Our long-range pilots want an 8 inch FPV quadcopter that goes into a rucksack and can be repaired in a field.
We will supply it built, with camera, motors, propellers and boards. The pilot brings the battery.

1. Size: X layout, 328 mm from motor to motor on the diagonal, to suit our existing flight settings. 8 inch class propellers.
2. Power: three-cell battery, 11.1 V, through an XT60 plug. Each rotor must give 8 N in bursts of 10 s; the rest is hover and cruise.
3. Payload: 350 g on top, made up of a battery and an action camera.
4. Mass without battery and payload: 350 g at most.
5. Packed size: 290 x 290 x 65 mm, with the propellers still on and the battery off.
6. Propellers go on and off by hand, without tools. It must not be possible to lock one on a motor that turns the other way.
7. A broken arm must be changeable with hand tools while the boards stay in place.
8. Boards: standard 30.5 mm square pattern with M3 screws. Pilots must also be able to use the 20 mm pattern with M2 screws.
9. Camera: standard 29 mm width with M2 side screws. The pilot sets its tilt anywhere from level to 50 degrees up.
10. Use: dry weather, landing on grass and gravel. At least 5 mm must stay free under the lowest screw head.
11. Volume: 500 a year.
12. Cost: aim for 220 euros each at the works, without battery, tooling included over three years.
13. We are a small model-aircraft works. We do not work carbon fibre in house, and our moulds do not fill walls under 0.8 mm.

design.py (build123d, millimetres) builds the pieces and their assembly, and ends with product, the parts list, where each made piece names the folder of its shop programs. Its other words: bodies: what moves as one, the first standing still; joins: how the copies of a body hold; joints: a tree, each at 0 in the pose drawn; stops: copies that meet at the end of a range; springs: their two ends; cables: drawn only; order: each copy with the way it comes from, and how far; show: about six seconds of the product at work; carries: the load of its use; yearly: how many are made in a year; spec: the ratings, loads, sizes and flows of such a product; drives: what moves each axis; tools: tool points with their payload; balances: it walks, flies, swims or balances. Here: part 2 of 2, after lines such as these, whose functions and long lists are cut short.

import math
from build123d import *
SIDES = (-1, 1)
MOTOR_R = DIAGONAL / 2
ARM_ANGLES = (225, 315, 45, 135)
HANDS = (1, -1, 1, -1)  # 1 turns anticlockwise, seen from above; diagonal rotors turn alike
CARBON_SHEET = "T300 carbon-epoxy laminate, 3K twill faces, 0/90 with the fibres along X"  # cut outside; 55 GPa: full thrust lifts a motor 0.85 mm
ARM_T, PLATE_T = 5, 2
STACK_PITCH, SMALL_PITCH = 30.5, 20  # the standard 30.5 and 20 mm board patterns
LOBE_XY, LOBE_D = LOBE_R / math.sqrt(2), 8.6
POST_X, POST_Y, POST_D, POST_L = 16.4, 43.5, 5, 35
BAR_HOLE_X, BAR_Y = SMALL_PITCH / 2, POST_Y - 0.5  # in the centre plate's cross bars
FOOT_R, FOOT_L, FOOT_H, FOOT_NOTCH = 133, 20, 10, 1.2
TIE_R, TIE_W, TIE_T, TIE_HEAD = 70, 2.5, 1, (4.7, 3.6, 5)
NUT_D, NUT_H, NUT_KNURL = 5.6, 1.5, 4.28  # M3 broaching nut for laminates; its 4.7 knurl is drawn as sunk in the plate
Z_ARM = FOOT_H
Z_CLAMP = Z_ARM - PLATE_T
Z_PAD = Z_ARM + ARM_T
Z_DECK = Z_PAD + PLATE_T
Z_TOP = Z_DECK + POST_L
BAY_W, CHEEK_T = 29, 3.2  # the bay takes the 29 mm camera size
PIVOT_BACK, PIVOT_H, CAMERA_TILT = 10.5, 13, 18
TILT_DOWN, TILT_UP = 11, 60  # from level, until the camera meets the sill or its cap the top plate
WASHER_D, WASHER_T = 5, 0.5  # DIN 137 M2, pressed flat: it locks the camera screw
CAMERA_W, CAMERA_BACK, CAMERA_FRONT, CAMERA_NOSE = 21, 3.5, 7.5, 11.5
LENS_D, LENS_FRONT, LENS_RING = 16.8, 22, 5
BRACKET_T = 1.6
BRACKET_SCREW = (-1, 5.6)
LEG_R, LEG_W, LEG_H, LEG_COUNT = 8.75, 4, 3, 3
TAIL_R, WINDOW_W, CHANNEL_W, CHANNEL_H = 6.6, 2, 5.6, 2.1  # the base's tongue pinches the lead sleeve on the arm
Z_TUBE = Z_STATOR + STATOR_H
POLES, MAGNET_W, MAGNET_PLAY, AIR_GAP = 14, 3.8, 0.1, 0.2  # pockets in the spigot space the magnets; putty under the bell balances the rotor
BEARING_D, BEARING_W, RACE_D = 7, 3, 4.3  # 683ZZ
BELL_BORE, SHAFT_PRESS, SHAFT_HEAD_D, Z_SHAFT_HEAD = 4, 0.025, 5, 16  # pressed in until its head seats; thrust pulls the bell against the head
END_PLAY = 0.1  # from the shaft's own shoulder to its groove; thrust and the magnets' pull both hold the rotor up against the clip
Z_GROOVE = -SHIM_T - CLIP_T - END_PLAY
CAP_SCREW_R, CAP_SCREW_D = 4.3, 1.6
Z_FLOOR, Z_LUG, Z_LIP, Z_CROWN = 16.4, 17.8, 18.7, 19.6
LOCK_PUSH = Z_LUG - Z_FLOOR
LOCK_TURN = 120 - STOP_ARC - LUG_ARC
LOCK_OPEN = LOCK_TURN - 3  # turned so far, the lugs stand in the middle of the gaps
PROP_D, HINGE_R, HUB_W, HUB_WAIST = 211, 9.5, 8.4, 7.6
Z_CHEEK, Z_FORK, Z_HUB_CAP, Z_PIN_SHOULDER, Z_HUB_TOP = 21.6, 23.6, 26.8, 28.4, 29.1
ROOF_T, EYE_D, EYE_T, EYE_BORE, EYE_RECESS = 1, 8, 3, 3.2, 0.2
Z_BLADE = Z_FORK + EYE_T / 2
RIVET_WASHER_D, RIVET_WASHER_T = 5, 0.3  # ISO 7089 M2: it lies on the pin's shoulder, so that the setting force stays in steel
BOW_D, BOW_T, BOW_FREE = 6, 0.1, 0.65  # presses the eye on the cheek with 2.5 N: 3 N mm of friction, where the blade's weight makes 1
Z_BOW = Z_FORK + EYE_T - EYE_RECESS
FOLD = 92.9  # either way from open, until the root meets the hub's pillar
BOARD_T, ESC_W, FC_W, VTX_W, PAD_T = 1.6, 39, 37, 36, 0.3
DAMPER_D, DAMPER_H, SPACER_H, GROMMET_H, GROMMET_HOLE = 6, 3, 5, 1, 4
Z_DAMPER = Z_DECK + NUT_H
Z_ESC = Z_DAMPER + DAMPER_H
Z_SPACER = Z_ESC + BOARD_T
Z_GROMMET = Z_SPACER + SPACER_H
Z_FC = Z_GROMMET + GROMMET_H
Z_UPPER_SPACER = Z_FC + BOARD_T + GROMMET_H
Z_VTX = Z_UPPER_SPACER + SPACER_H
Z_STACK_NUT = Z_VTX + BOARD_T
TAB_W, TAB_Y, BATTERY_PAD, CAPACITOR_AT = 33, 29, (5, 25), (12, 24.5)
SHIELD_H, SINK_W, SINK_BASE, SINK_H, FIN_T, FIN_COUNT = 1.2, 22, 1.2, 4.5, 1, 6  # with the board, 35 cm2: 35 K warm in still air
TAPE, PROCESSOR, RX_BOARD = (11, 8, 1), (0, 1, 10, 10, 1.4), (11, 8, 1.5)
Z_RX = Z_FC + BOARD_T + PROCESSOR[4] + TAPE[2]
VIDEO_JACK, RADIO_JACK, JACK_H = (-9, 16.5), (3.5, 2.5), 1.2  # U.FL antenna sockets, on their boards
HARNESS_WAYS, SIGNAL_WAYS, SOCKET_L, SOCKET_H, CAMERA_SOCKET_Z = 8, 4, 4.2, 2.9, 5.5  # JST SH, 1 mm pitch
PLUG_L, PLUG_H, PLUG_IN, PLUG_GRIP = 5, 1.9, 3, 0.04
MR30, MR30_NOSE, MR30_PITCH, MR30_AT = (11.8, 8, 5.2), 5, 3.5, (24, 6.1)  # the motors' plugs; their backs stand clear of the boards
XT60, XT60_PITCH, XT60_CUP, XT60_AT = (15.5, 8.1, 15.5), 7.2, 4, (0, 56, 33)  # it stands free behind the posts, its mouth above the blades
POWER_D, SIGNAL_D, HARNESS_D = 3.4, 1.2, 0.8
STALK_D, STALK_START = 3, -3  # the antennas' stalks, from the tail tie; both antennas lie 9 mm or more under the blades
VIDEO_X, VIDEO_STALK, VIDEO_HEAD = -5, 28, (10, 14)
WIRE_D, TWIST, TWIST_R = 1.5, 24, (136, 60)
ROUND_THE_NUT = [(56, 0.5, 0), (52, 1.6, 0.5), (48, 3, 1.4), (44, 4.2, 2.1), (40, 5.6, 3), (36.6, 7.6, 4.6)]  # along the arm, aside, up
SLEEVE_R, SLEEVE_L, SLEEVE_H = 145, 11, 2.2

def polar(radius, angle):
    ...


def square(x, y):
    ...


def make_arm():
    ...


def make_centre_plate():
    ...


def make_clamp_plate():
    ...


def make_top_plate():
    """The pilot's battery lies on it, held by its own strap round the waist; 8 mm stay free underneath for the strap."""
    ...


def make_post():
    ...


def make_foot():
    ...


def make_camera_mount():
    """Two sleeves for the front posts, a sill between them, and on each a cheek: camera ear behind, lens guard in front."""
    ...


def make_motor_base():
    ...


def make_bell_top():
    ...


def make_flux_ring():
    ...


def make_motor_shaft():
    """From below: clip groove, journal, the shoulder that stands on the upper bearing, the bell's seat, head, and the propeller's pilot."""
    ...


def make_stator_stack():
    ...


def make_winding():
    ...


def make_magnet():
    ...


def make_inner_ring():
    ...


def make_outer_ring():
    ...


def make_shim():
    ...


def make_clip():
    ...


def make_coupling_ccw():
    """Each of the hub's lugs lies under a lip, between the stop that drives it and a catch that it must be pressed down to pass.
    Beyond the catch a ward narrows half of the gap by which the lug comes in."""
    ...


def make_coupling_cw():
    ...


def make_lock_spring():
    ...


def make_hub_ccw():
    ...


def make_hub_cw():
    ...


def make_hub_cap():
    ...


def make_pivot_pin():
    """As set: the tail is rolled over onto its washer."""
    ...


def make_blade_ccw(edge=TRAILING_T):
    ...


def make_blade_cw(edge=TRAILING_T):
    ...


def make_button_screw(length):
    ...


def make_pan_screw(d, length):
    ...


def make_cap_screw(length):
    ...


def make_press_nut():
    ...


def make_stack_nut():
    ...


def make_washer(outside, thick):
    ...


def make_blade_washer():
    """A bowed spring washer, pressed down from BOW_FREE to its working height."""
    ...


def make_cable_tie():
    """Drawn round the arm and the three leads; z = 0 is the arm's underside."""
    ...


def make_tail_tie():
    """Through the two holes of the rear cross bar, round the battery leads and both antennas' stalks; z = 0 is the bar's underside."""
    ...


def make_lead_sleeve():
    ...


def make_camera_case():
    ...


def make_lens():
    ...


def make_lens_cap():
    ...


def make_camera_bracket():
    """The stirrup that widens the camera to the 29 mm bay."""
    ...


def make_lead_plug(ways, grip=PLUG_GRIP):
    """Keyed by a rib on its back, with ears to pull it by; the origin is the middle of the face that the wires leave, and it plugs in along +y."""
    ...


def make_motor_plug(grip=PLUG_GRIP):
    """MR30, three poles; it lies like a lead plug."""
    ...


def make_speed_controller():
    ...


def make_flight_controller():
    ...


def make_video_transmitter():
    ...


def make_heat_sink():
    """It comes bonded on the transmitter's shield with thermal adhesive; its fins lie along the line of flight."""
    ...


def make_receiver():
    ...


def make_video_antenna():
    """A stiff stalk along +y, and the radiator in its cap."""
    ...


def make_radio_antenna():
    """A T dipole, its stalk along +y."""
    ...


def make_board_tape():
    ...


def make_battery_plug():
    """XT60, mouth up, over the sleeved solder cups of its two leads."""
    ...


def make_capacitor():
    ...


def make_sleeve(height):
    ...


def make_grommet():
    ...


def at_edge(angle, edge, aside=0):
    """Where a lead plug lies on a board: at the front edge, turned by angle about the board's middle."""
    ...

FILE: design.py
OVER = Rot(180, 0, 0)
ARMS = [Rot(0, 0, angle) for angle in ARM_ANGLES]
MOTORS = [arm * Pos(MOTOR_R, 0, Z_PAD) for arm in ARMS]
ROTORS = [motor * Rot(0, 0, 90) for motor in MOTORS]
HINGES = [[rotor * Pos(side * HINGE_R, 0, 0) for side in SIDES] for rotor in ROTORS]
FOLDED = [Pos(0, 0, Z_BLADE) * Rot(0, 0, 90 + side * (FOLD - 90)) for side in SIDES]
BEARINGS = [motor * Pos(0, 0, z) for motor in MOTORS for z in (0, Z_TUBE - BEARING_W)]
POSTS = square(POST_X, POST_Y)
STACK = square(STACK_PITCH / 2, STACK_PITCH / 2)
LOBES = square(LOBE_XY, LOBE_XY)
CAMERA = Pos(0, PIVOT_BACK - POST_Y, Z_DECK + PIVOT_H) * Rot(-CAMERA_TILT, 0, 0)
CAMERA_PIVOTS = [CAMERA * Pos(side * (BAY_W / 2 + CHEEK_T), 0, 0) * Rot(0, side * 90, 0) for side in SIDES]
CAMERA_PLUG = Pos(0, CAMERA_BACK - PLUG_IN + PLUG_L, CAMERA_SOCKET_Z) * Rot(0, 0, 180)
ESC, FC, VTX, RX = Pos(0, 0, Z_ESC), Pos(0, 0, Z_FC), Pos(0, 0, Z_VTX), Pos(*PROCESSOR[:2], Z_RX)
ESC_HARNESS, FC_HARNESS, FC_RADIO = at_edge(180, TAB_Y), at_edge(180, FC_W / 2), at_edge(180, FC_W / 2, 8.6)
FC_CAMERA, FC_VIDEO, VTX_SOCKET = at_edge(90, FC_W / 2, -8), at_edge(90, FC_W / 2, 8), at_edge(90, VTX_W / 2)
MOTOR_PLUGS = [Pos(x, y, BOARD_T + MR30[2] / 2) * Rot(0, 0, math.copysign(90, x)) for x, y in square(*MR30_AT)]
HARNESS_PLUGS = [ESC * ESC_HARNESS, FC * FC_HARNESS]
SIGNAL_PLUGS = [CAMERA * CAMERA_PLUG, FC * FC_CAMERA, FC * FC_VIDEO, VTX * VTX_SOCKET, FC * FC_RADIO]
VIDEO_ANTENNA, RADIO_ANTENNA = Pos(VIDEO_X, BAR_Y, Z_DECK + STALK_D / 2), Pos(0, BAR_Y, Z_PAD - STALK_D / 2)

if __name__ == "__main__":
    arm, foot, post, tie, lead_sleeve = make_arm(), make_foot(), make_post(), make_cable_tie(), make_lead_sleeve()
    press_nut, arm_screw, stack_screw, post_screw = make_press_nut(), make_button_screw(10), make_button_screw(35), make_button_screw(8)
    motor_screw, coupling_screw = make_pan_screw(2, 8), make_pan_screw(CAP_SCREW_D, 3)
    camera_screw, bracket_screw = make_cap_screw(6), make_pan_screw(2, 4)
    base, stator, winding, inner_ring, outer_ring = make_motor_base(), make_stator_stack(), make_winding(), make_inner_ring(), make_outer_ring()
    shaft, shim, clip, bell, flux_ring, magnet = make_motor_shaft(), make_shim(), make_clip(), make_bell_top(), make_flux_ring(), make_magnet()
    coupling_ccw, coupling_cw, spring = make_coupling_ccw(), make_coupling_cw(), make_lock_spring()
    hub_ccw, hub_cw, hub_cap, blade_ccw, blade_cw = make_hub_ccw(), make_hub_cw(), make_hub_cap(), make_blade_ccw(), make_blade_cw()
    pin, rivet_washer, blade_washer = make_pivot_pin(), make_washer(RIVET_WASHER_D, RIVET_WASHER_T), make_blade_washer()
    damper, spacer, grommet, stack_nut = make_sleeve(DAMPER_H), make_sleeve(SPACER_H), make_grommet(), make_stack_nut()
    harness_plug, signal_plug, motor_plug = make_lead_plug(HARNESS_WAYS), make_lead_plug(SIGNAL_WAYS), make_motor_plug()
    wave_washer = make_washer(WASHER_D, WASHER_T)
    assembly = Compound(children=[
        Pos(0, 0, Z_PAD) * make_centre_plate(),  # Centre plate-1
        Pos(0, 0, Z_CLAMP) * make_clamp_plate(),  # Clamp plate-1
        Pos(0, 0, Z_TOP) * make_top_plate(),  # Top plate-1
        *[place * Pos(0, 0, Z_ARM) * arm for place in ARMS],  # Arm
        *[place * Pos(FOOT_R, 0, 0) * foot for place in ARMS],  # Foot
        *[place * Pos(TIE_R, 0, Z_ARM) * tie for place in ARMS],  # Cable tie
        *[place * Pos(SLEEVE_R, 0, Z_PAD) * lead_sleeve for place in ARMS],  # Lead sleeve
        *[Pos(x, y, Z_DECK) * press_nut for x, y in LOBES + STACK],  # Press nut
        *[Pos(x, y, Z_CLAMP) * OVER * arm_screw for x, y in LOBES],  # Arm screw
        *[Pos(x, y, Z_CLAMP) * OVER * stack_screw for x, y in STACK],  # Stack screw
        *[Pos(x, y, Z_DECK) * post for x, y in POSTS],  # Post
        *[Pos(x, y, Z_PAD) * OVER * post_screw for x, y in POSTS],  # Post screw
        *[Pos(x, y, Z_TOP + PLATE_T) * post_screw for x, y in POSTS],  # Post screw
        Pos(0, -POST_Y, Z_DECK) * make_camera_mount(),  # Camera mount-1
        CAMERA * make_camera_case(),  # Camera case-1
        CAMERA * make_lens(),  # Camera lens-1
        CAMERA * make_lens_cap(),  # Lens cap-1
        CAMERA * make_camera_bracket(),  # Camera bracket-1
        *[CAMERA * Pos(side * (CAMERA_W / 2 + BRACKET_T), *BRACKET_SCREW) * Rot(0, side * 90, 0) * bracket_screw for side in SIDES],  # Bracket screw
        *[place * wave_washer for place in CAMERA_PIVOTS],  # Wave washer
        *[place * Pos(0, 0, WASHER_T) * camera_screw for place in CAMERA_PIVOTS],  # Camera screw
        *[place * base for place in MOTORS],  # Motor base
        *[place * Pos(*polar(LEG_R, 360 * k / LEG_COUNT), -ARM_T) * OVER * motor_screw for place in MOTORS for k in range(LEG_COUNT)],  # Motor screw
        *[place * stator for place in MOTORS],  # Stator stack
        *[place * winding for place in MOTORS],  # Stator winding
        *[place * outer_ring for place in BEARINGS],  # Bearing outer ring
        *[place * inner_ring for place in BEARINGS],  # Bearing inner ring
        *[place * shaft for place in ROTORS],  # Motor shaft
        *[place * Pos(0, 0, -END_PLAY) * shim for place in ROTORS],  # Shim
        *[place * Pos(0, 0, Z_GROOVE) * clip for place in ROTORS],  # E-clip
        *[place * bell for place in ROTORS],  # Bell top
        *[place * flux_ring for place in ROTORS],  # Flux ring
        *[place * Rot(0, 0, 360 * k / POLES) * magnet for place in ROTORS for k in range(POLES)],  # Magnet
        *[place * coupling_ccw for place in ROTORS[0::2]],  # Coupling CCW
        *[place * coupling_cw for place in ROTORS[1::2]],  # Coupling CW
        *[place * Pos(side * CAP_SCREW_R, 0, Z_FLOOR) * coupling_screw for place in ROTORS for side in SIDES],  # Coupling screw
        *[place * Pos(0, 0, Z_SHAFT_HEAD) * spring for place in ROTORS],  # Lock spring
        *[place * hub_ccw for place in ROTORS[0::2]],  # Hub CCW
        *[place * hub_cw for place in ROTORS[1::2]],  # Hub CW
        *[place * hub_cap for place in ROTORS],  # Hub cap
        *[place * pin for pair in HINGES for place in pair],  # Pivot pin
        *[place * Pos(0, 0, Z_PIN_SHOULDER) * rivet_washer for pair in HINGES for place in pair],  # Rivet washer
        *[place * Pos(0, 0, Z_BOW) * blade_washer for pair in HINGES for place in pair],  # Blade washer
        *[place * fold * blade_ccw for pair in HINGES[0::2] for place, fold in zip(pair, FOLDED)],  # Blade CCW
        *[place * fold * blade_cw for pair in HINGES[1::2] for place, fold in zip(pair, FOLDED)],  # Blade CW
        *[Pos(x, y, Z_DAMPER) * damper for x, y in STACK],  # Stack damper
        ESC * make_speed_controller(),  # Speed controller-1
        Pos(*XT60_AT) * make_battery_plug(),  # Battery plug-1
        Pos(*CAPACITOR_AT, Z_SPACER) * make_capacitor(),  # Capacitor-1
        *[Pos(x, y, z) * spacer for z in (Z_SPACER, Z_UPPER_SPACER) for x, y in STACK],  # Stack spacer
        *[Pos(x, y, Z_GROMMET) * grommet for x, y in STACK],  # Grommet
        FC * make_flight_controller(),  # Flight controller-1
        RX * make_board_tape(),  # Board tape-1
        RX * make_receiver(),  # Receiver-1
        VTX * make_video_transmitter(),  # Video transmitter-1
        VTX * Pos(0, 0, BOARD_T + SHIELD_H) * make_heat_sink(),  # Heat sink-1
        *[Pos(x, y, Z_STACK_NUT) * stack_nut for x, y in STACK],  # Stack nut
        *[place * harness_plug for place in HARNESS_PLUGS],  # Lead plug
        *[place * signal_plug for place in SIGNAL_PLUGS],  # Signal plug
        *[ESC * place * motor_plug for place in MOTOR_PLUGS],  # Motor plug
        VIDEO_ANTENNA * make_video_antenna(),  # Video antenna-1
        RADIO_ANTENNA * make_radio_antenna(),  # Radio antenna-1
        Pos(0, BAR_Y, Z_PAD) * make_tail_tie(),  # Tail tie-1
    ])


# ======================================================================== product

def point(place, x=0, y=0, z=0):
    return [round(v, 3) for v in (place * Pos(x, y, z)).position]


def way(place, x, y, z):
    return [round(v, 4) for v in (place * Pos(x, y, z)).position - place.position]


def copies(name, first, last=None):
    return [f"{name}-{n}" for n in range(first, (last or first) + 1)]


def nth(name, k, each=1):
    """The copies of a piece that belong to arm k, counted from 0."""
    return copies(name, k * each + 1, (k + 1) * each)


def handed(name, k, each=1):
    return nth(f"{name} {'CCW' if HANDS[k] > 0 else 'CW'}", k // 2, each)


def thread(male, d, pitch, start, end):
    return {"male": male, "d": d, "pitch": pitch, "from": list(start), "to": list(end)}


def put(names, source, travel):
    return {"put": names, "from": list(source), "travel": travel}


def cable(d, finish, route, on_camera=0):
    """Route: (point, heading); so many of its first points move with the camera."""
    return {"d": d, "finish": finish, "through": [["camera" if k < on_camera else "frame", [round(v, 2) for v in p], [round(v, 3) for v in head.normalized()]]
                                                  for k, (p, head) in enumerate(route)]}


def smooth(points):
    """A route that passes each point on its way from the one before to the next."""
    points = [Vector(*p) for p in points]
    runs = [(b - a).normalized() for a, b in zip(points, points[1:])]
    return [(p, come + go) for p, come, go in zip(points, runs[:1] + runs, runs + runs[-1:])]


def bent(d, *corners):
    """A route of straight runs, with a bend of a little over three diameters' radius at each corner."""
    points = [Vector(*p) for p in corners]
    runs = [(b - a).normalized() for a, b in zip(points, points[1:])]
    route = [(points[0], runs[0])]
    for corner, come, go in zip(points[1:], runs, runs[1:]):
        leg = 3.1 * d * math.tan(math.radians(come.get_angle(go)) / 2)
        route += [(corner - come * leg, come), (corner + go * leg, go)]
    return route + [(points[-1], runs[-1])]


def lead(d, finish, *corners, on_camera=0):
    return cable(d, finish, bent(d, *corners), on_camera)


def behind(plug, distance=0, aside=0):
    """On the line along which the wires leave a plug."""
    return point(plug, aside, -distance)


def poles(ways):
    """Where the wires leave a lead plug, from its middle."""
    return [k - (ways - 1) / 2 for k in range(ways)]


def phase_lead(k, lane):
    """From the winding's tails through the sleeve, twisted along the arm, round the press nut and up to its pole of the motor's plug."""
    flank = -math.copysign(1, math.prod(polar(1, ARM_ANGLES[k])))
    pitch, lay = WIRE_D + 0.05, WIRE_D / math.sqrt(3) + 0.05
    flat = [(r, lane * pitch, Z_PAD + SLEEVE_H / 2) for r in (MOTOR_R - TAIL_R, SLEEVE_R + 3, SLEEVE_R)]
    core = [(r, 0, 0) for r in range(TWIST_R[0], TWIST_R[1] - 1, -TWIST // 6)] + ROUND_THE_NUT
    twisted = [(r, flank * aside + v, Z_PAD + lift + lay + WIRE_D / 2 + w)
               for n, (r, aside, lift) in enumerate(core) for v, w in [polar(lay, 90 - 120 * lane + 60 * n)]]
    plug, outward = ESC * MOTOR_PLUGS[k], flank * POLE_OF_LANE[lane]
    pole = flank * outward * MR30_PITCH
    along_arm = [point(ARMS[k], *p) for p in flat + twisted]
    to_plug = bent(WIRE_D, along_arm[-1], behind(plug, 6.4 + outward * pitch, pole), behind(plug, 0, pole))
    return smooth([*along_arm, to_plug[1][0]])[:-1] + to_plug[1:]


DOWNWARD, UPWARD = (0, 0, -1), (0, 0, 1)
CARBON, NYLON = "#303036 plastic", "PA6-GF30"
CAMERA_UNIT = "FPV camera 21 mm, 5 V 0.6 W, with M12 lens and 29 mm bracket"
KV, VOLTS = 1400, 11.1
STATOR_UNIT = f"wound stator 2008, 12 slots, for a {KV} KV brushless motor, {VOLTS} V 15 A"
VTX_UNIT = "video transmitter board 5.8 GHz with heat sink, 5 V 1.5 W, 30.5 mm"
LENS_AXIS = way(CAMERA, 0, -1, 0)
SIGNAL_SOCKETS = ("Camera case-1", "Flight controller-1", "Flight controller-1", "Video transmitter-1", "Flight controller-1")
POLE_OF_LANE = {-1: 0, 0: -1, 1: 1}  # as the three leads come out of their twist
FAR, TWIST_DROP = 1000, 0.1

pieces = {
    "Centre plate": {"folder": "centre_plate", "material": CARBON_SHEET, "finish": CARBON},
    "Clamp plate": {"folder": "clamp_plate", "material": CARBON_SHEET, "finish": CARBON},
    "Top plate": {"folder": "top_plate", "material": CARBON_SHEET, "finish": CARBON},
    "Arm": {"folder": "arm", "material": CARBON_SHEET, "finish": CARBON},
    "Foot": {"folder": "foot", "material": "foam", "finish": "black rubber"},
    "Post": {"folder": "post", "material": "aluminium 6061-T6", "finish": "black anodised"},
    "Camera mount": {"folder": "camera_mount", "material": "PETG", "finish": "#c4161c plastic"},
    "Motor base": {"folder": "motor_base", "material": "aluminium 6061-T6", "finish": "aluminium"},
    "Bell top": {"folder": "bell_top", "material": "aluminium 7075-T6", "finish": "aluminium"},
    "Flux ring": {"folder": "flux_ring", "material": "mild steel S235", "finish": "zinc steel"},
    "Motor shaft": {"folder": "motor_shaft", "material": "stainless steel 420", "finish": "stainless steel"},
    "Coupling CCW": {"folder": "coupling_ccw", "material": NYLON, "finish": "black plastic"},
    "Coupling CW": {"folder": "coupling_cw", "material": NYLON, "finish": "black plastic"},
    "Lock spring": {"folder": "lock_spring", "material": "stainless steel 304", "finish": "stainless steel"},  # spring-hard wire
    "Hub CCW": {"folder": "hub_ccw", "material": NYLON, "finish": "#2a2a2e plastic"},
    "Hub CW": {"folder": "hub_cw", "material": NYLON, "finish": "#2a2a2e plastic"},
    "Hub cap": {"folder": "hub_cap", "material": NYLON, "finish": "#2a2a2e plastic"},
    "Pivot pin": {"folder": "pivot_pin", "material": "stainless steel 304", "finish": "stainless steel", "set": True},  # bright-drawn bar
    "Blade CCW": {"folder": "blade_ccw", "material": NYLON, "finish": "#5c5c66 plastic"},
    "Blade CW": {"folder": "blade_cw", "material": NYLON, "finish": "#5c5c66 plastic"},
    "Press nut": {"bought": "broaching press nut M3 for laminates, knurled, 5.6 x 1.5", "material": "steel", "finish": "stainless steel", "grams": 0.3,
                  "threads": [thread(False, 3, 0.5, (0, 0, -NUT_H), (0, 0, NUT_H))]},
    "Arm screw": {"bought": "ISO7380 M3x10", "finish": "blackened steel"},  # ends within its nut, five threads deep; 0.4 N m
    "Stack screw": {"bought": "ISO7380 M3x35", "finish": "blackened steel"},  # long enough for the three boards
    "Post screw": {"bought": "ISO7380 M3x8", "finish": "blackened steel"},
    "Motor screw": {"bought": "ISO7045 M2x8"},
    "Coupling screw": {"bought": "ISO7045 M1.6x3", "finish": "blackened steel"},
    "Camera screw": {"bought": "ISO4762 M2x6", "finish": "blackened steel"},
    "Bracket screw": {"bought": "ISO7045 M2x4"},
    "Stack nut": {"bought": "ISO10511 M3", "finish": "blackened steel"},
    "Wave washer": {"bought": "DIN137 M2", "finish": "blackened steel"},
    "Rivet washer": {"bought": "ISO7089 M2", "finish": "blackened steel"},
    "Blade washer": {"bought": f"wave spring washer {EYE_BORE} x {BOW_D} x {BOW_T}, one bow, {BOW_FREE} free, for 3 mm shaft, 2.5 N", "material": "stainless spring steel 301",
                     "finish": "stainless steel", "grams": 0.016, "flexible": True},
    "E-clip": {"bought": "DIN6799 2.3"},
    "Shim": {"bought": "shim washer 3 x 4.8 x 0.3, brass", "material": "brass", "finish": "brass", "grams": 0.03},
    "Bearing outer ring": {"bought": "BEARING 683"},
    "Bearing inner ring": {"bought": "BEARING 683"},
    "Stator stack": {"bought": STATOR_UNIT, "material": "electrical steel", "finish": "#4f7d52 paint", "grams": 8.2},
    "Stator winding": {"bought": STATOR_UNIT, "material": "copper", "finish": "copper", "grams": 3.4},
    "Magnet": {"bought": "arc magnet N48SH, 8 x 3.8 x 1", "material": "neodymium", "finish": "nickel", "grams": 0.23},
    "Cable tie": {"bought": "cable tie 2.5 x 100, nylon, 80 N", "material": "pa66", "finish": "black plastic", "grams": 0.2, "flexible": True},
    "Tail tie": {"bought": "cable tie 1.8 x 100, nylon, 36 N", "material": "pa66", "finish": "black plastic", "grams": 0.15, "flexible": True},
    "Lead sleeve": {"bought": "heat-shrink sleeve 4 x 11", "material": "rubber", "finish": "black rubber", "grams": 0.05},
    "Camera case": {"bought": CAMERA_UNIT, "material": "ABS", "finish": "#b8141c plastic", "grams": 5,
                    "threads": [thread(False, 2, 0.4, (side * CAMERA_W / 2, *BRACKET_SCREW), (side * (CAMERA_W / 2 - 3.2), *BRACKET_SCREW)) for side in SIDES]},
    "Camera lens": {"bought": CAMERA_UNIT, "material": "glass", "finish": "#101016 plastic", "grams": 4},
    "Camera bracket": {"bought": CAMERA_UNIT, "material": "aluminium", "finish": "black anodised", "grams": 2,
                       "threads": [thread(False, 2, 0.4, (side * BAY_W / 2, 0, 0), (side * CAMERA_W / 2, 0, 0)) for side in SIDES]},
    "Lens cap": {"bought": "push-on lens cap 17", "material": "TPE", "finish": "#18181a plastic", "grams": 0.4},
    "Speed controller": {"bought": "4-in-1 brushless speed controller board, 4 x 30 A with current limit, 11.1 V, MR30 sockets, 30.5 mm", "material": "FR4",
                         "finish": "#1b1d20 plastic", "grams": 15},
    "Flight controller": {"bought": "flight controller board F405 with gyroscope, barometer and 5 V 2 A regulator, 30.5 mm", "material": "FR4", "finish": "#1b2230 plastic", "grams": 7},
    "Video transmitter": {"bought": VTX_UNIT, "material": "FR4", "finish": "#1b1d20 plastic", "grams": 5.5},
    "Heat sink": {"bought": VTX_UNIT, "material": "aluminium", "finish": "black anodised", "grams": 2.7},
    "Receiver": {"bought": "radio receiver board 2.4 GHz with lead and U.FL socket, 5 V 0.3 W", "material": "FR4", "finish": "#1b1d20 plastic", "grams": 0.5},
    "Video antenna": {"bought": "video antenna 5.8 GHz, circular, on a stalk, with U.FL lead", "material": "ABS", "finish": "black plastic", "grams": 1.8},
    "Radio antenna": {"bought": "T dipole antenna 2.4 GHz, with U.FL lead", "material": "PA6", "finish": "black plastic", "grams": 0.8},
    "Board tape": {"bought": "double-sided insulating foam pad 11 x 8 x 1", "material": "foam", "finish": "black rubber", "grams": 0.03},
    "Battery plug": {"bought": "XT60 battery plug on two 14 AWG leads, 2 poles, 60 A", "material": "PA6", "finish": "black plastic", "grams": 4},
    "Capacitor": {"bought": "electrolytic capacitor 470 uF 25 V, 8 x 12", "material": "aluminium", "finish": "#1b1d20 plastic", "grams": 1},
    "Lead plug": {"bought": "JST SH plug, 8 ways", "material": "PA6", "finish": "white plastic", "grams": 0.1},
    "Signal plug": {"bought": "JST SH plug, 4 ways", "material": "PA6", "finish": "black plastic", "grams": 0.06},
    "Motor plug": {"bought": "MR30 motor plug, 3 poles, 15 A steady, 30 A peak", "material": "PA6", "finish": "black plastic", "grams": 1},
    "Stack damper": {"bought": "rubber mount M3, 6 x 3", "material": "rubber", "finish": "black rubber", "grams": 0.07},
    "Stack spacer": {"bought": "round spacer M3 x 5, bore 3.2, outside 6, nylon", "material": "PA6", "finish": "black plastic", "grams": 0.1},
    "Grommet": {"bought": "silicone board grommet M3, for a 4 mm hole", "material": "silicone", "finish": "black rubber", "grams": 0.08},
}

bodies = {
    "frame": ["Centre plate-1"],
    "camera": ["Camera case-1", "Camera lens-1", "Camera bracket-1", "Signal plug-1", *copies("Bracket screw", 1, 2), *copies("Camera screw", 1, 2)],
    "lens cap": ["Lens cap-1"],
}
joins = [
    *[[nut, "Centre plate-1", "press"] for nut in copies("Press nut", 1, 8)],
    *[["Board tape-1", part, "glue"] for part in ("Receiver-1", "Flight controller-1")],
    *[["Tail tie-1", part, "tie"] for part in ("Centre plate-1", "Video antenna-1", "Radio antenna-1")],
    *[[name, nut, "glue"] for name, nut in zip(copies("Arm screw", 1, 4) + copies("Stack screw", 1, 4), copies("Press nut", 1, 8))],
    *[[name, post_name, "glue"] for name, post_name in zip(copies("Post screw", 1, 8), 2 * copies("Post", 1, 4))],
    *[[name, f"Motor base-{k + 1}", "glue"] for k in range(4) for name in nth("Motor screw", k, LEG_COUNT)],
    *[[name, f"Bell top-{k + 1}", "glue"] for k in range(4) for name in nth("Coupling screw", k, 2)],
    # The plugs hold by the grip of their contacts and housings, and pull out by hand
    *[[plug, socket, "press"] for plug, socket in zip(copies("Lead plug", 1, 2), ("Speed controller-1", "Flight controller-1"))],
    *[[plug, socket, "press"] for plug, socket in zip(copies("Signal plug", 1, 5), SIGNAL_SOCKETS)],
    *[[plug, "Speed controller-1", "press"] for plug in copies("Motor plug", 1, 4)],
    ["Capacitor-1", "Speed controller-1", "solder"], ["Heat sink-1", "Video transmitter-1", "glue"],
]
joints = [
    {"name": "camera tilt", "type": "hinge", "on": "frame", "moves": "camera", "at": point(CAMERA), "axis": [-1, 0, 0],
     "range": [-TILT_DOWN - CAMERA_TILT, TILT_UP - CAMERA_TILT], "holds_by": ["Camera bracket-1", "Camera mount-1"]},  # the screws clamp the cheeks to it
    {"name": "lens cap", "type": "slide", "on": "camera", "moves": "lens cap", "at": point(CAMERA, 0, -LENS_FRONT), "axis": LENS_AXIS,
     "range": [0, 30], "loose": True},
]
stops, drives, springs, motor_steps, propeller_steps = [], [], [], [], []

for k, (motor, rotor, hand) in enumerate(zip(MOTORS, ROTORS, HANDS)):
    n = k + 1
    inner_rings, outer_rings = nth("Bearing inner ring", k, 2), nth("Bearing outer ring", k, 2)
    magnets, blades, coupling, (hub,) = nth("Magnet", k, POLES), handed("Blade", k, 2), handed("Coupling", k), handed("Hub", k)
    pins, rivet_washers, blade_washers = nth("Pivot pin", k, 2), nth("Rivet washer", k, 2), nth("Blade washer", k, 2)
    bodies[f"rotor {n}"] = [f"{name}-{n}" for name in ("Bell top", "Flux ring", "Motor shaft", "Shim", "E-clip", "Lock spring")]
    bodies[f"rotor {n}"] += [*inner_rings, *magnets, *coupling, *nth("Coupling screw", k, 2)]
    bodies[f"hub {n}"] = [hub, f"Hub cap-{n}", *pins, *rivet_washers, *blade_washers]
    joins += [
        [f"Foot-{n}", f"Arm-{n}", "glue"], [f"Cable tie-{n}", f"Arm-{n}", "tie"],
        [f"Stator stack-{n}", f"Motor base-{n}", "glue"], *[[ring, f"Motor base-{n}", "press"] for ring in outer_rings],
        [f"Lock spring-{n}", *coupling, "glue"],
        [f"Motor shaft-{n}", f"Bell top-{n}", "press"], [f"Flux ring-{n}", f"Bell top-{n}", "glue"],
        *[[magnet, f"Flux ring-{n}", "glue"] for magnet in magnets], [f"E-clip-{n}", f"Motor shaft-{n}", "snap"],
        *[[pin, washer, "stake"] for pin, washer in zip(pins, rivet_washers)],
    ]
    joints += [
        {"name": f"rotor {n}", "type": "hinge", "on": "frame", "moves": f"rotor {n}", "at": point(motor), "axis": [0, 0, hand]},
        # At the end of its turn the propeller lifts right off; the joint ends there
        {"name": f"lock {n}", "type": "turn-slide", "on": f"rotor {n}", "moves": f"hub {n}", "at": point(motor, z=Z_LIP), "axis": [0, 0, 1],
         "range": {"slide": [-LOCK_PUSH, 0], "turn": sorted([0, hand * LOCK_TURN])}, "after": {f"lock {n}.slide": -LOCK_PUSH}},
    ]
    drives.append({"joint": f"rotor {n}", "by": [f"Stator stack-{n}", magnets[0]], "rated": 0.055, "peak": 0.1, "speed": KV * VOLTS * 6})
    springs.append({"copy": f"Lock spring-{n}", "from": [f"rotor {n}", point(motor, z=Z_SHAFT_HEAD)], "to": [f"hub {n}", point(motor, z=Z_CHEEK)]})
    for letter, side, hinge, blade, washer in zip("ab", SIDES, HINGES[k], blades, blade_washers):
        name = f"blade {n}{letter}"
        bodies[name] = [blade]
        joints.append({"name": name, "type": "hinge", "on": f"hub {n}", "moves": name, "at": point(hinge, z=Z_BLADE), "axis": [0, 0, -side],
                       "range": [0, 2 * FOLD], "holds_by": [washer, blade]})  # spinning throws it open, from 600 rpm
        stops += [{"joint": name, "at": end, "between": [blade, hub]} for end in (0, 2 * FOLD)]
    motor_steps += [
        {"group": f"bell {n}", "steps": [
            {"put": [f"Bell top-{n}"]}, put([f"Motor shaft-{n}"], UPWARD, 25), put([f"Flux ring-{n}"], DOWNWARD, 20), put(magnets, DOWNWARD, 20),
            put(coupling, UPWARD, 15), put(nth("Coupling screw", k, 2), UPWARD, 18), put([f"Lock spring-{n}"], UPWARD, 14)]},
        {"group": f"motor {n}", "steps": [
            {"put": [f"Motor base-{n}"]}, put([outer_rings[0], inner_rings[0]], DOWNWARD, 8), put([outer_rings[1], inner_rings[1]], UPWARD, 8),
            put([f"Stator stack-{n}", f"Stator winding-{n}"], UPWARD, 14), put([f"@bell {n}"], UPWARD, 20),
            put([f"Shim-{n}"], DOWNWARD, 5), put([f"E-clip-{n}"], way(rotor, -1, 0, 0), 15)]},
        put([f"Lead sleeve-{n}"], UPWARD, 10),  # it comes shrunk on the motor's leads
        put([f"@motor {n}"], UPWARD, 12), put(nth("Motor screw", k, LEG_COUNT), DOWNWARD, 12),
    ]
    propeller_steps += [
        {"group": f"propeller {n}", "steps": [
            {"put": [hub]}, *[put([blade], UPWARD, 14) for blade in blades[::hand]], put(blade_washers, UPWARD, 8),
            put([f"Hub cap-{n}"], UPWARD, 8), put(rivet_washers, UPWARD, 4), put(pins, DOWNWARD, 14)]},
        {"put": [f"@propeller {n}"], "turn": {"at": point(motor, -FAR, 0, Z_LIP), "axis": way(motor, 0, 1, 0), "angle": math.degrees((LOCK_PUSH - TWIST_DROP) / FAR)},
         "path": [[0, 0, -TWIST_DROP], [0, 0, 16]], "lead": -hand * TWIST_DROP * 360 / LOCK_OPEN, "at": point(motor)},
    ]

order = [
    {"put": ["Centre plate-1"]}, put(copies("Press nut", 1, 8), UPWARD, 6),
    *[put([arm_name], DOWNWARD, 10) for arm_name in copies("Arm", 1, 4)], put(["Clamp plate-1"], DOWNWARD, 10),
    put(copies("Arm screw", 1, 4), DOWNWARD, 14), put(copies("Stack screw", 1, 4), DOWNWARD, 34),
    put(copies("Post", 1, 4), UPWARD, 25), put(copies("Post screw", 1, 4), DOWNWARD, 18), put(copies("Foot", 1, 4), DOWNWARD, 8),
    *motor_steps, put(copies("Stack damper", 1, 4), UPWARD, 40),
    {"group": "power board", "steps": [{"put": ["Speed controller-1"]}, put(["Capacitor-1"], UPWARD, 10), put(["Lead plug-1"], (0, 1, 0), 10)]},
    put(["@power board"], UPWARD, 35), put(["Battery plug-1"], UPWARD, 25),  # its leads are soldered to the board beforehand
    put(["Motor plug-1", "Motor plug-4"], (-1, 0, 0), 15), put(copies("Motor plug", 2, 3), (1, 0, 0), 15), put(copies("Stack spacer", 1, 4), UPWARD, 30),
    {"group": "control board", "steps": [{"put": ["Flight controller-1"]}, put(copies("Grommet", 1, 4), UPWARD, 8),
                                         put(["Board tape-1"], UPWARD, 10), put(["Receiver-1"], UPWARD, 10), put(["Signal plug-5"], (0, 1, 0), 10)]},
    put(["@control board"], UPWARD, 30), put(["Lead plug-2"], (0, 1, 0), 10), put(["Radio antenna-1"], DOWNWARD, 10),
    put(copies("Stack spacer", 5, 8), UPWARD, 22), put(["Video transmitter-1", "Heat sink-1"], UPWARD, 20), put(copies("Stack nut", 1, 4), UPWARD, 16),
    put(copies("Signal plug", 3, 4), (1, 0, 0), 10), put(["Video antenna-1"], (0, 1, 0), 20),
    {"put": [*copies("Cable tie", 1, 4), "Tail tie-1"], "in_place": "tied"},
    {"group": "camera", "steps": [{"put": ["Camera case-1", "Camera lens-1", "Camera bracket-1"]},
                                  put(["Bracket screw-1"], (-1, 0, 0), 8), put(["Bracket screw-2"], (1, 0, 0), 8),
                                  put(["Signal plug-1"], way(CAMERA, 0, 1, 0), 8)]},
    {"group": "nose", "steps": [{"put": ["Camera mount-1"]}, put(["@camera"], (0, 0.6, 0.8), 45),
                                *[put([f"{name}-{n}"], (side, 0, 0), 10) for name in ("Wave washer", "Camera screw") for n, side in enumerate(SIDES, 1)]]},
    put(["@nose"], UPWARD, 40), put(["Signal plug-2"], (1, 0, 0), 10), put(["Top plate-1"], UPWARD, 10), put(copies("Post screw", 5, 8), UPWARD, 12),
    put(["Lens cap-1"], LENS_AXIS, 12), *propeller_steps,
]

# Supply rails
#   11.1 V, 60 A peak: the pilot's three-cell battery, through the XT60 plug and its tied 14 AWG leads to the speed controller and capacitor.
#   11.1 V, 1 A: speed controller to flight controller, in the harness.
#   5 V, 2 A: the flight controller's regulator, for camera, video transmitter and receiver (0.5 A together).
#   As on all such aircraft there is no fuse: the speed controller limits the current, and the flight controller warns of low cells.
# Loads and signals
#   Motors 1 to 4, 8 A steady and 15 A for 10 s: channels 1 to 4 of the speed controller (30 A each, set to limit at 15 A and to cut
#     a stalled motor), by three twisted 20 AWG leads and an MR30 plug each.
#     No brake and no encoder: the controller brakes electrically and commutates on the idle phase.
#   Throttle signals and current sense: the eight-way harness, 30 mm long. Gyroscope and barometer: on the flight controller.
#   Camera (5 V, ground, video), video transmitter (5 V, ground, video, serial) and receiver (5 V, ground, serial): each by a four-way plug
#     on the flight controller; the cores of the first two are drawn as one lead
#   Stop: the radio's arming switch, or loss of signal, cuts all four channels; pulling the plug isolates them.
Z_POWER_PAD, Z_POWER_TIE = Z_ESC - PAD_T - POWER_D / 2, Z_DECK + POWER_D / 2
VIDEO_FEED, RADIO_FEED = VTX * Pos(*VIDEO_JACK, BOARD_T + JACK_H / 2), RX * Pos(*RADIO_JACK, RX_BOARD[2] + JACK_H / 2)
RX_PADS = RX * Pos(-0.5, RX_BOARD[1] / 2 - 1, RX_BOARD[2] + HARNESS_D / 2)
cables = [
    *[cable(WIRE_D, finish, phase_lead(k, lane)) for k in range(4) for lane, finish in enumerate(("black rubber", "white plastic", "#9a9aa0 plastic"), -1)],
    # battery leads
    *[lead(POWER_D, finish, (side * BATTERY_PAD[0], BATTERY_PAD[1], Z_POWER_PAD), (side * BATTERY_PAD[0], TAB_Y, Z_POWER_PAD),
           (side * POWER_D / 2, BAR_Y - 5, Z_POWER_TIE), (side * POWER_D / 2, XT60_AT[1], Z_POWER_TIE), (side * XT60_PITCH / 2, *XT60_AT[1:]))
      for side, finish in zip(SIDES, ("black rubber", "#7a1418 plastic"))],
    # harness
    *[lead(HARNESS_D, "#8c8c90 plastic", *[behind(HARNESS_PLUGS[0], out, pin) for out in (0, 6)], *[behind(HARNESS_PLUGS[1], out, pin) for out in (6 + TAB_Y - FC_W / 2, 0)])
      for pin in poles(HARNESS_WAYS)],
    # leads of camera, video transmitter and receiver
    lead(SIGNAL_D, "black rubber", behind(SIGNAL_PLUGS[0]), behind(SIGNAL_PLUGS[0], 4.5), (25, -22, 33),
         behind(SIGNAL_PLUGS[1], 4.5), behind(SIGNAL_PLUGS[1]), on_camera=3),
    lead(SIGNAL_D, "black rubber", behind(SIGNAL_PLUGS[2]), behind(SIGNAL_PLUGS[2], 7), behind(SIGNAL_PLUGS[3], 7.5), behind(SIGNAL_PLUGS[3])),
    *[lead(HARNESS_D, "black rubber", point(RX_PADS, pin), point(RX_PADS, pin, 22 + pin), behind(SIGNAL_PLUGS[4], 5.5 + pin, pin), behind(SIGNAL_PLUGS[4], 0, pin))
      for pin in poles(SIGNAL_WAYS)],
    # antenna leads
    lead(SIGNAL_D, "black rubber", point(VIDEO_FEED), point(VIDEO_FEED, y=14), point(VIDEO_ANTENNA, -4, -11, 4),
         point(VIDEO_ANTENNA, y=STALK_START - 3), point(VIDEO_ANTENNA, y=STALK_START)),
    lead(SIGNAL_D, "black rubber", point(RADIO_FEED), point(RADIO_FEED, 2.5, 14), point(RADIO_FEED, 3, 28), point(RADIO_ANTENNA, 8, -11, 2),
         point(RADIO_ANTENNA, y=STALK_START - 4), point(RADIO_ANTENNA, y=STALK_START)),
]

ROTOR_NAMES = [f"rotor {n}" for n in range(1, 5)]
BLADE_NAMES = [f"blade {n}{letter}" for n in range(1, 5) for letter in "ab"]

product = {
    "name": "8 inch FPV quadcopter",
    "yearly": 500,
    "pieces": pieces,
    "bodies": bodies,
    "joins": joins,
    "joints": joints,
    "stops": stops,
    "springs": springs,
    "drives": drives,
    "tools": [{"on": "Top plate-1", "at": [0, 0, Z_TOP + PLATE_T], "payload_kg": 0.35}],  # battery and action camera
    "carries": [{"on": ["Top plate-1"], "newtons": 3.5}],
    "balances": True,
    "cables": cables,
    "order": order,
    "show": [
        {"move": {"camera tilt": -CAMERA_TILT}, "seconds": 0.5},
        {"move": {"camera tilt": 35 - CAMERA_TILT}, "seconds": 0.7},
        {"move": {"lens cap": 30}, "seconds": 0.4},
        {"move": {**dict.fromkeys(ROTOR_NAMES, 360), **dict.fromkeys(BLADE_NAMES, FOLD)}, "seconds": 1.6},
        {"move": dict.fromkeys(ROTOR_NAMES, 2520), "seconds": 3, "steady": True},
    ],
    "spec": {"grams": 335, "volts": VOLTS, "mates": [["Centre plate-1", "holes 30.5"]],
             "loads": [*[{"on": handed("Hub", k)[0], "newtons": 8, "way": [0, 0, 1]} for k in range(4)],  # full thrust: 12,500 rpm, 15 A, on a fresh battery
                       {"on": "Top plate-1", "newtons": 16, "way": [0, 0, -1]}]},  # the payload under that thrust
}
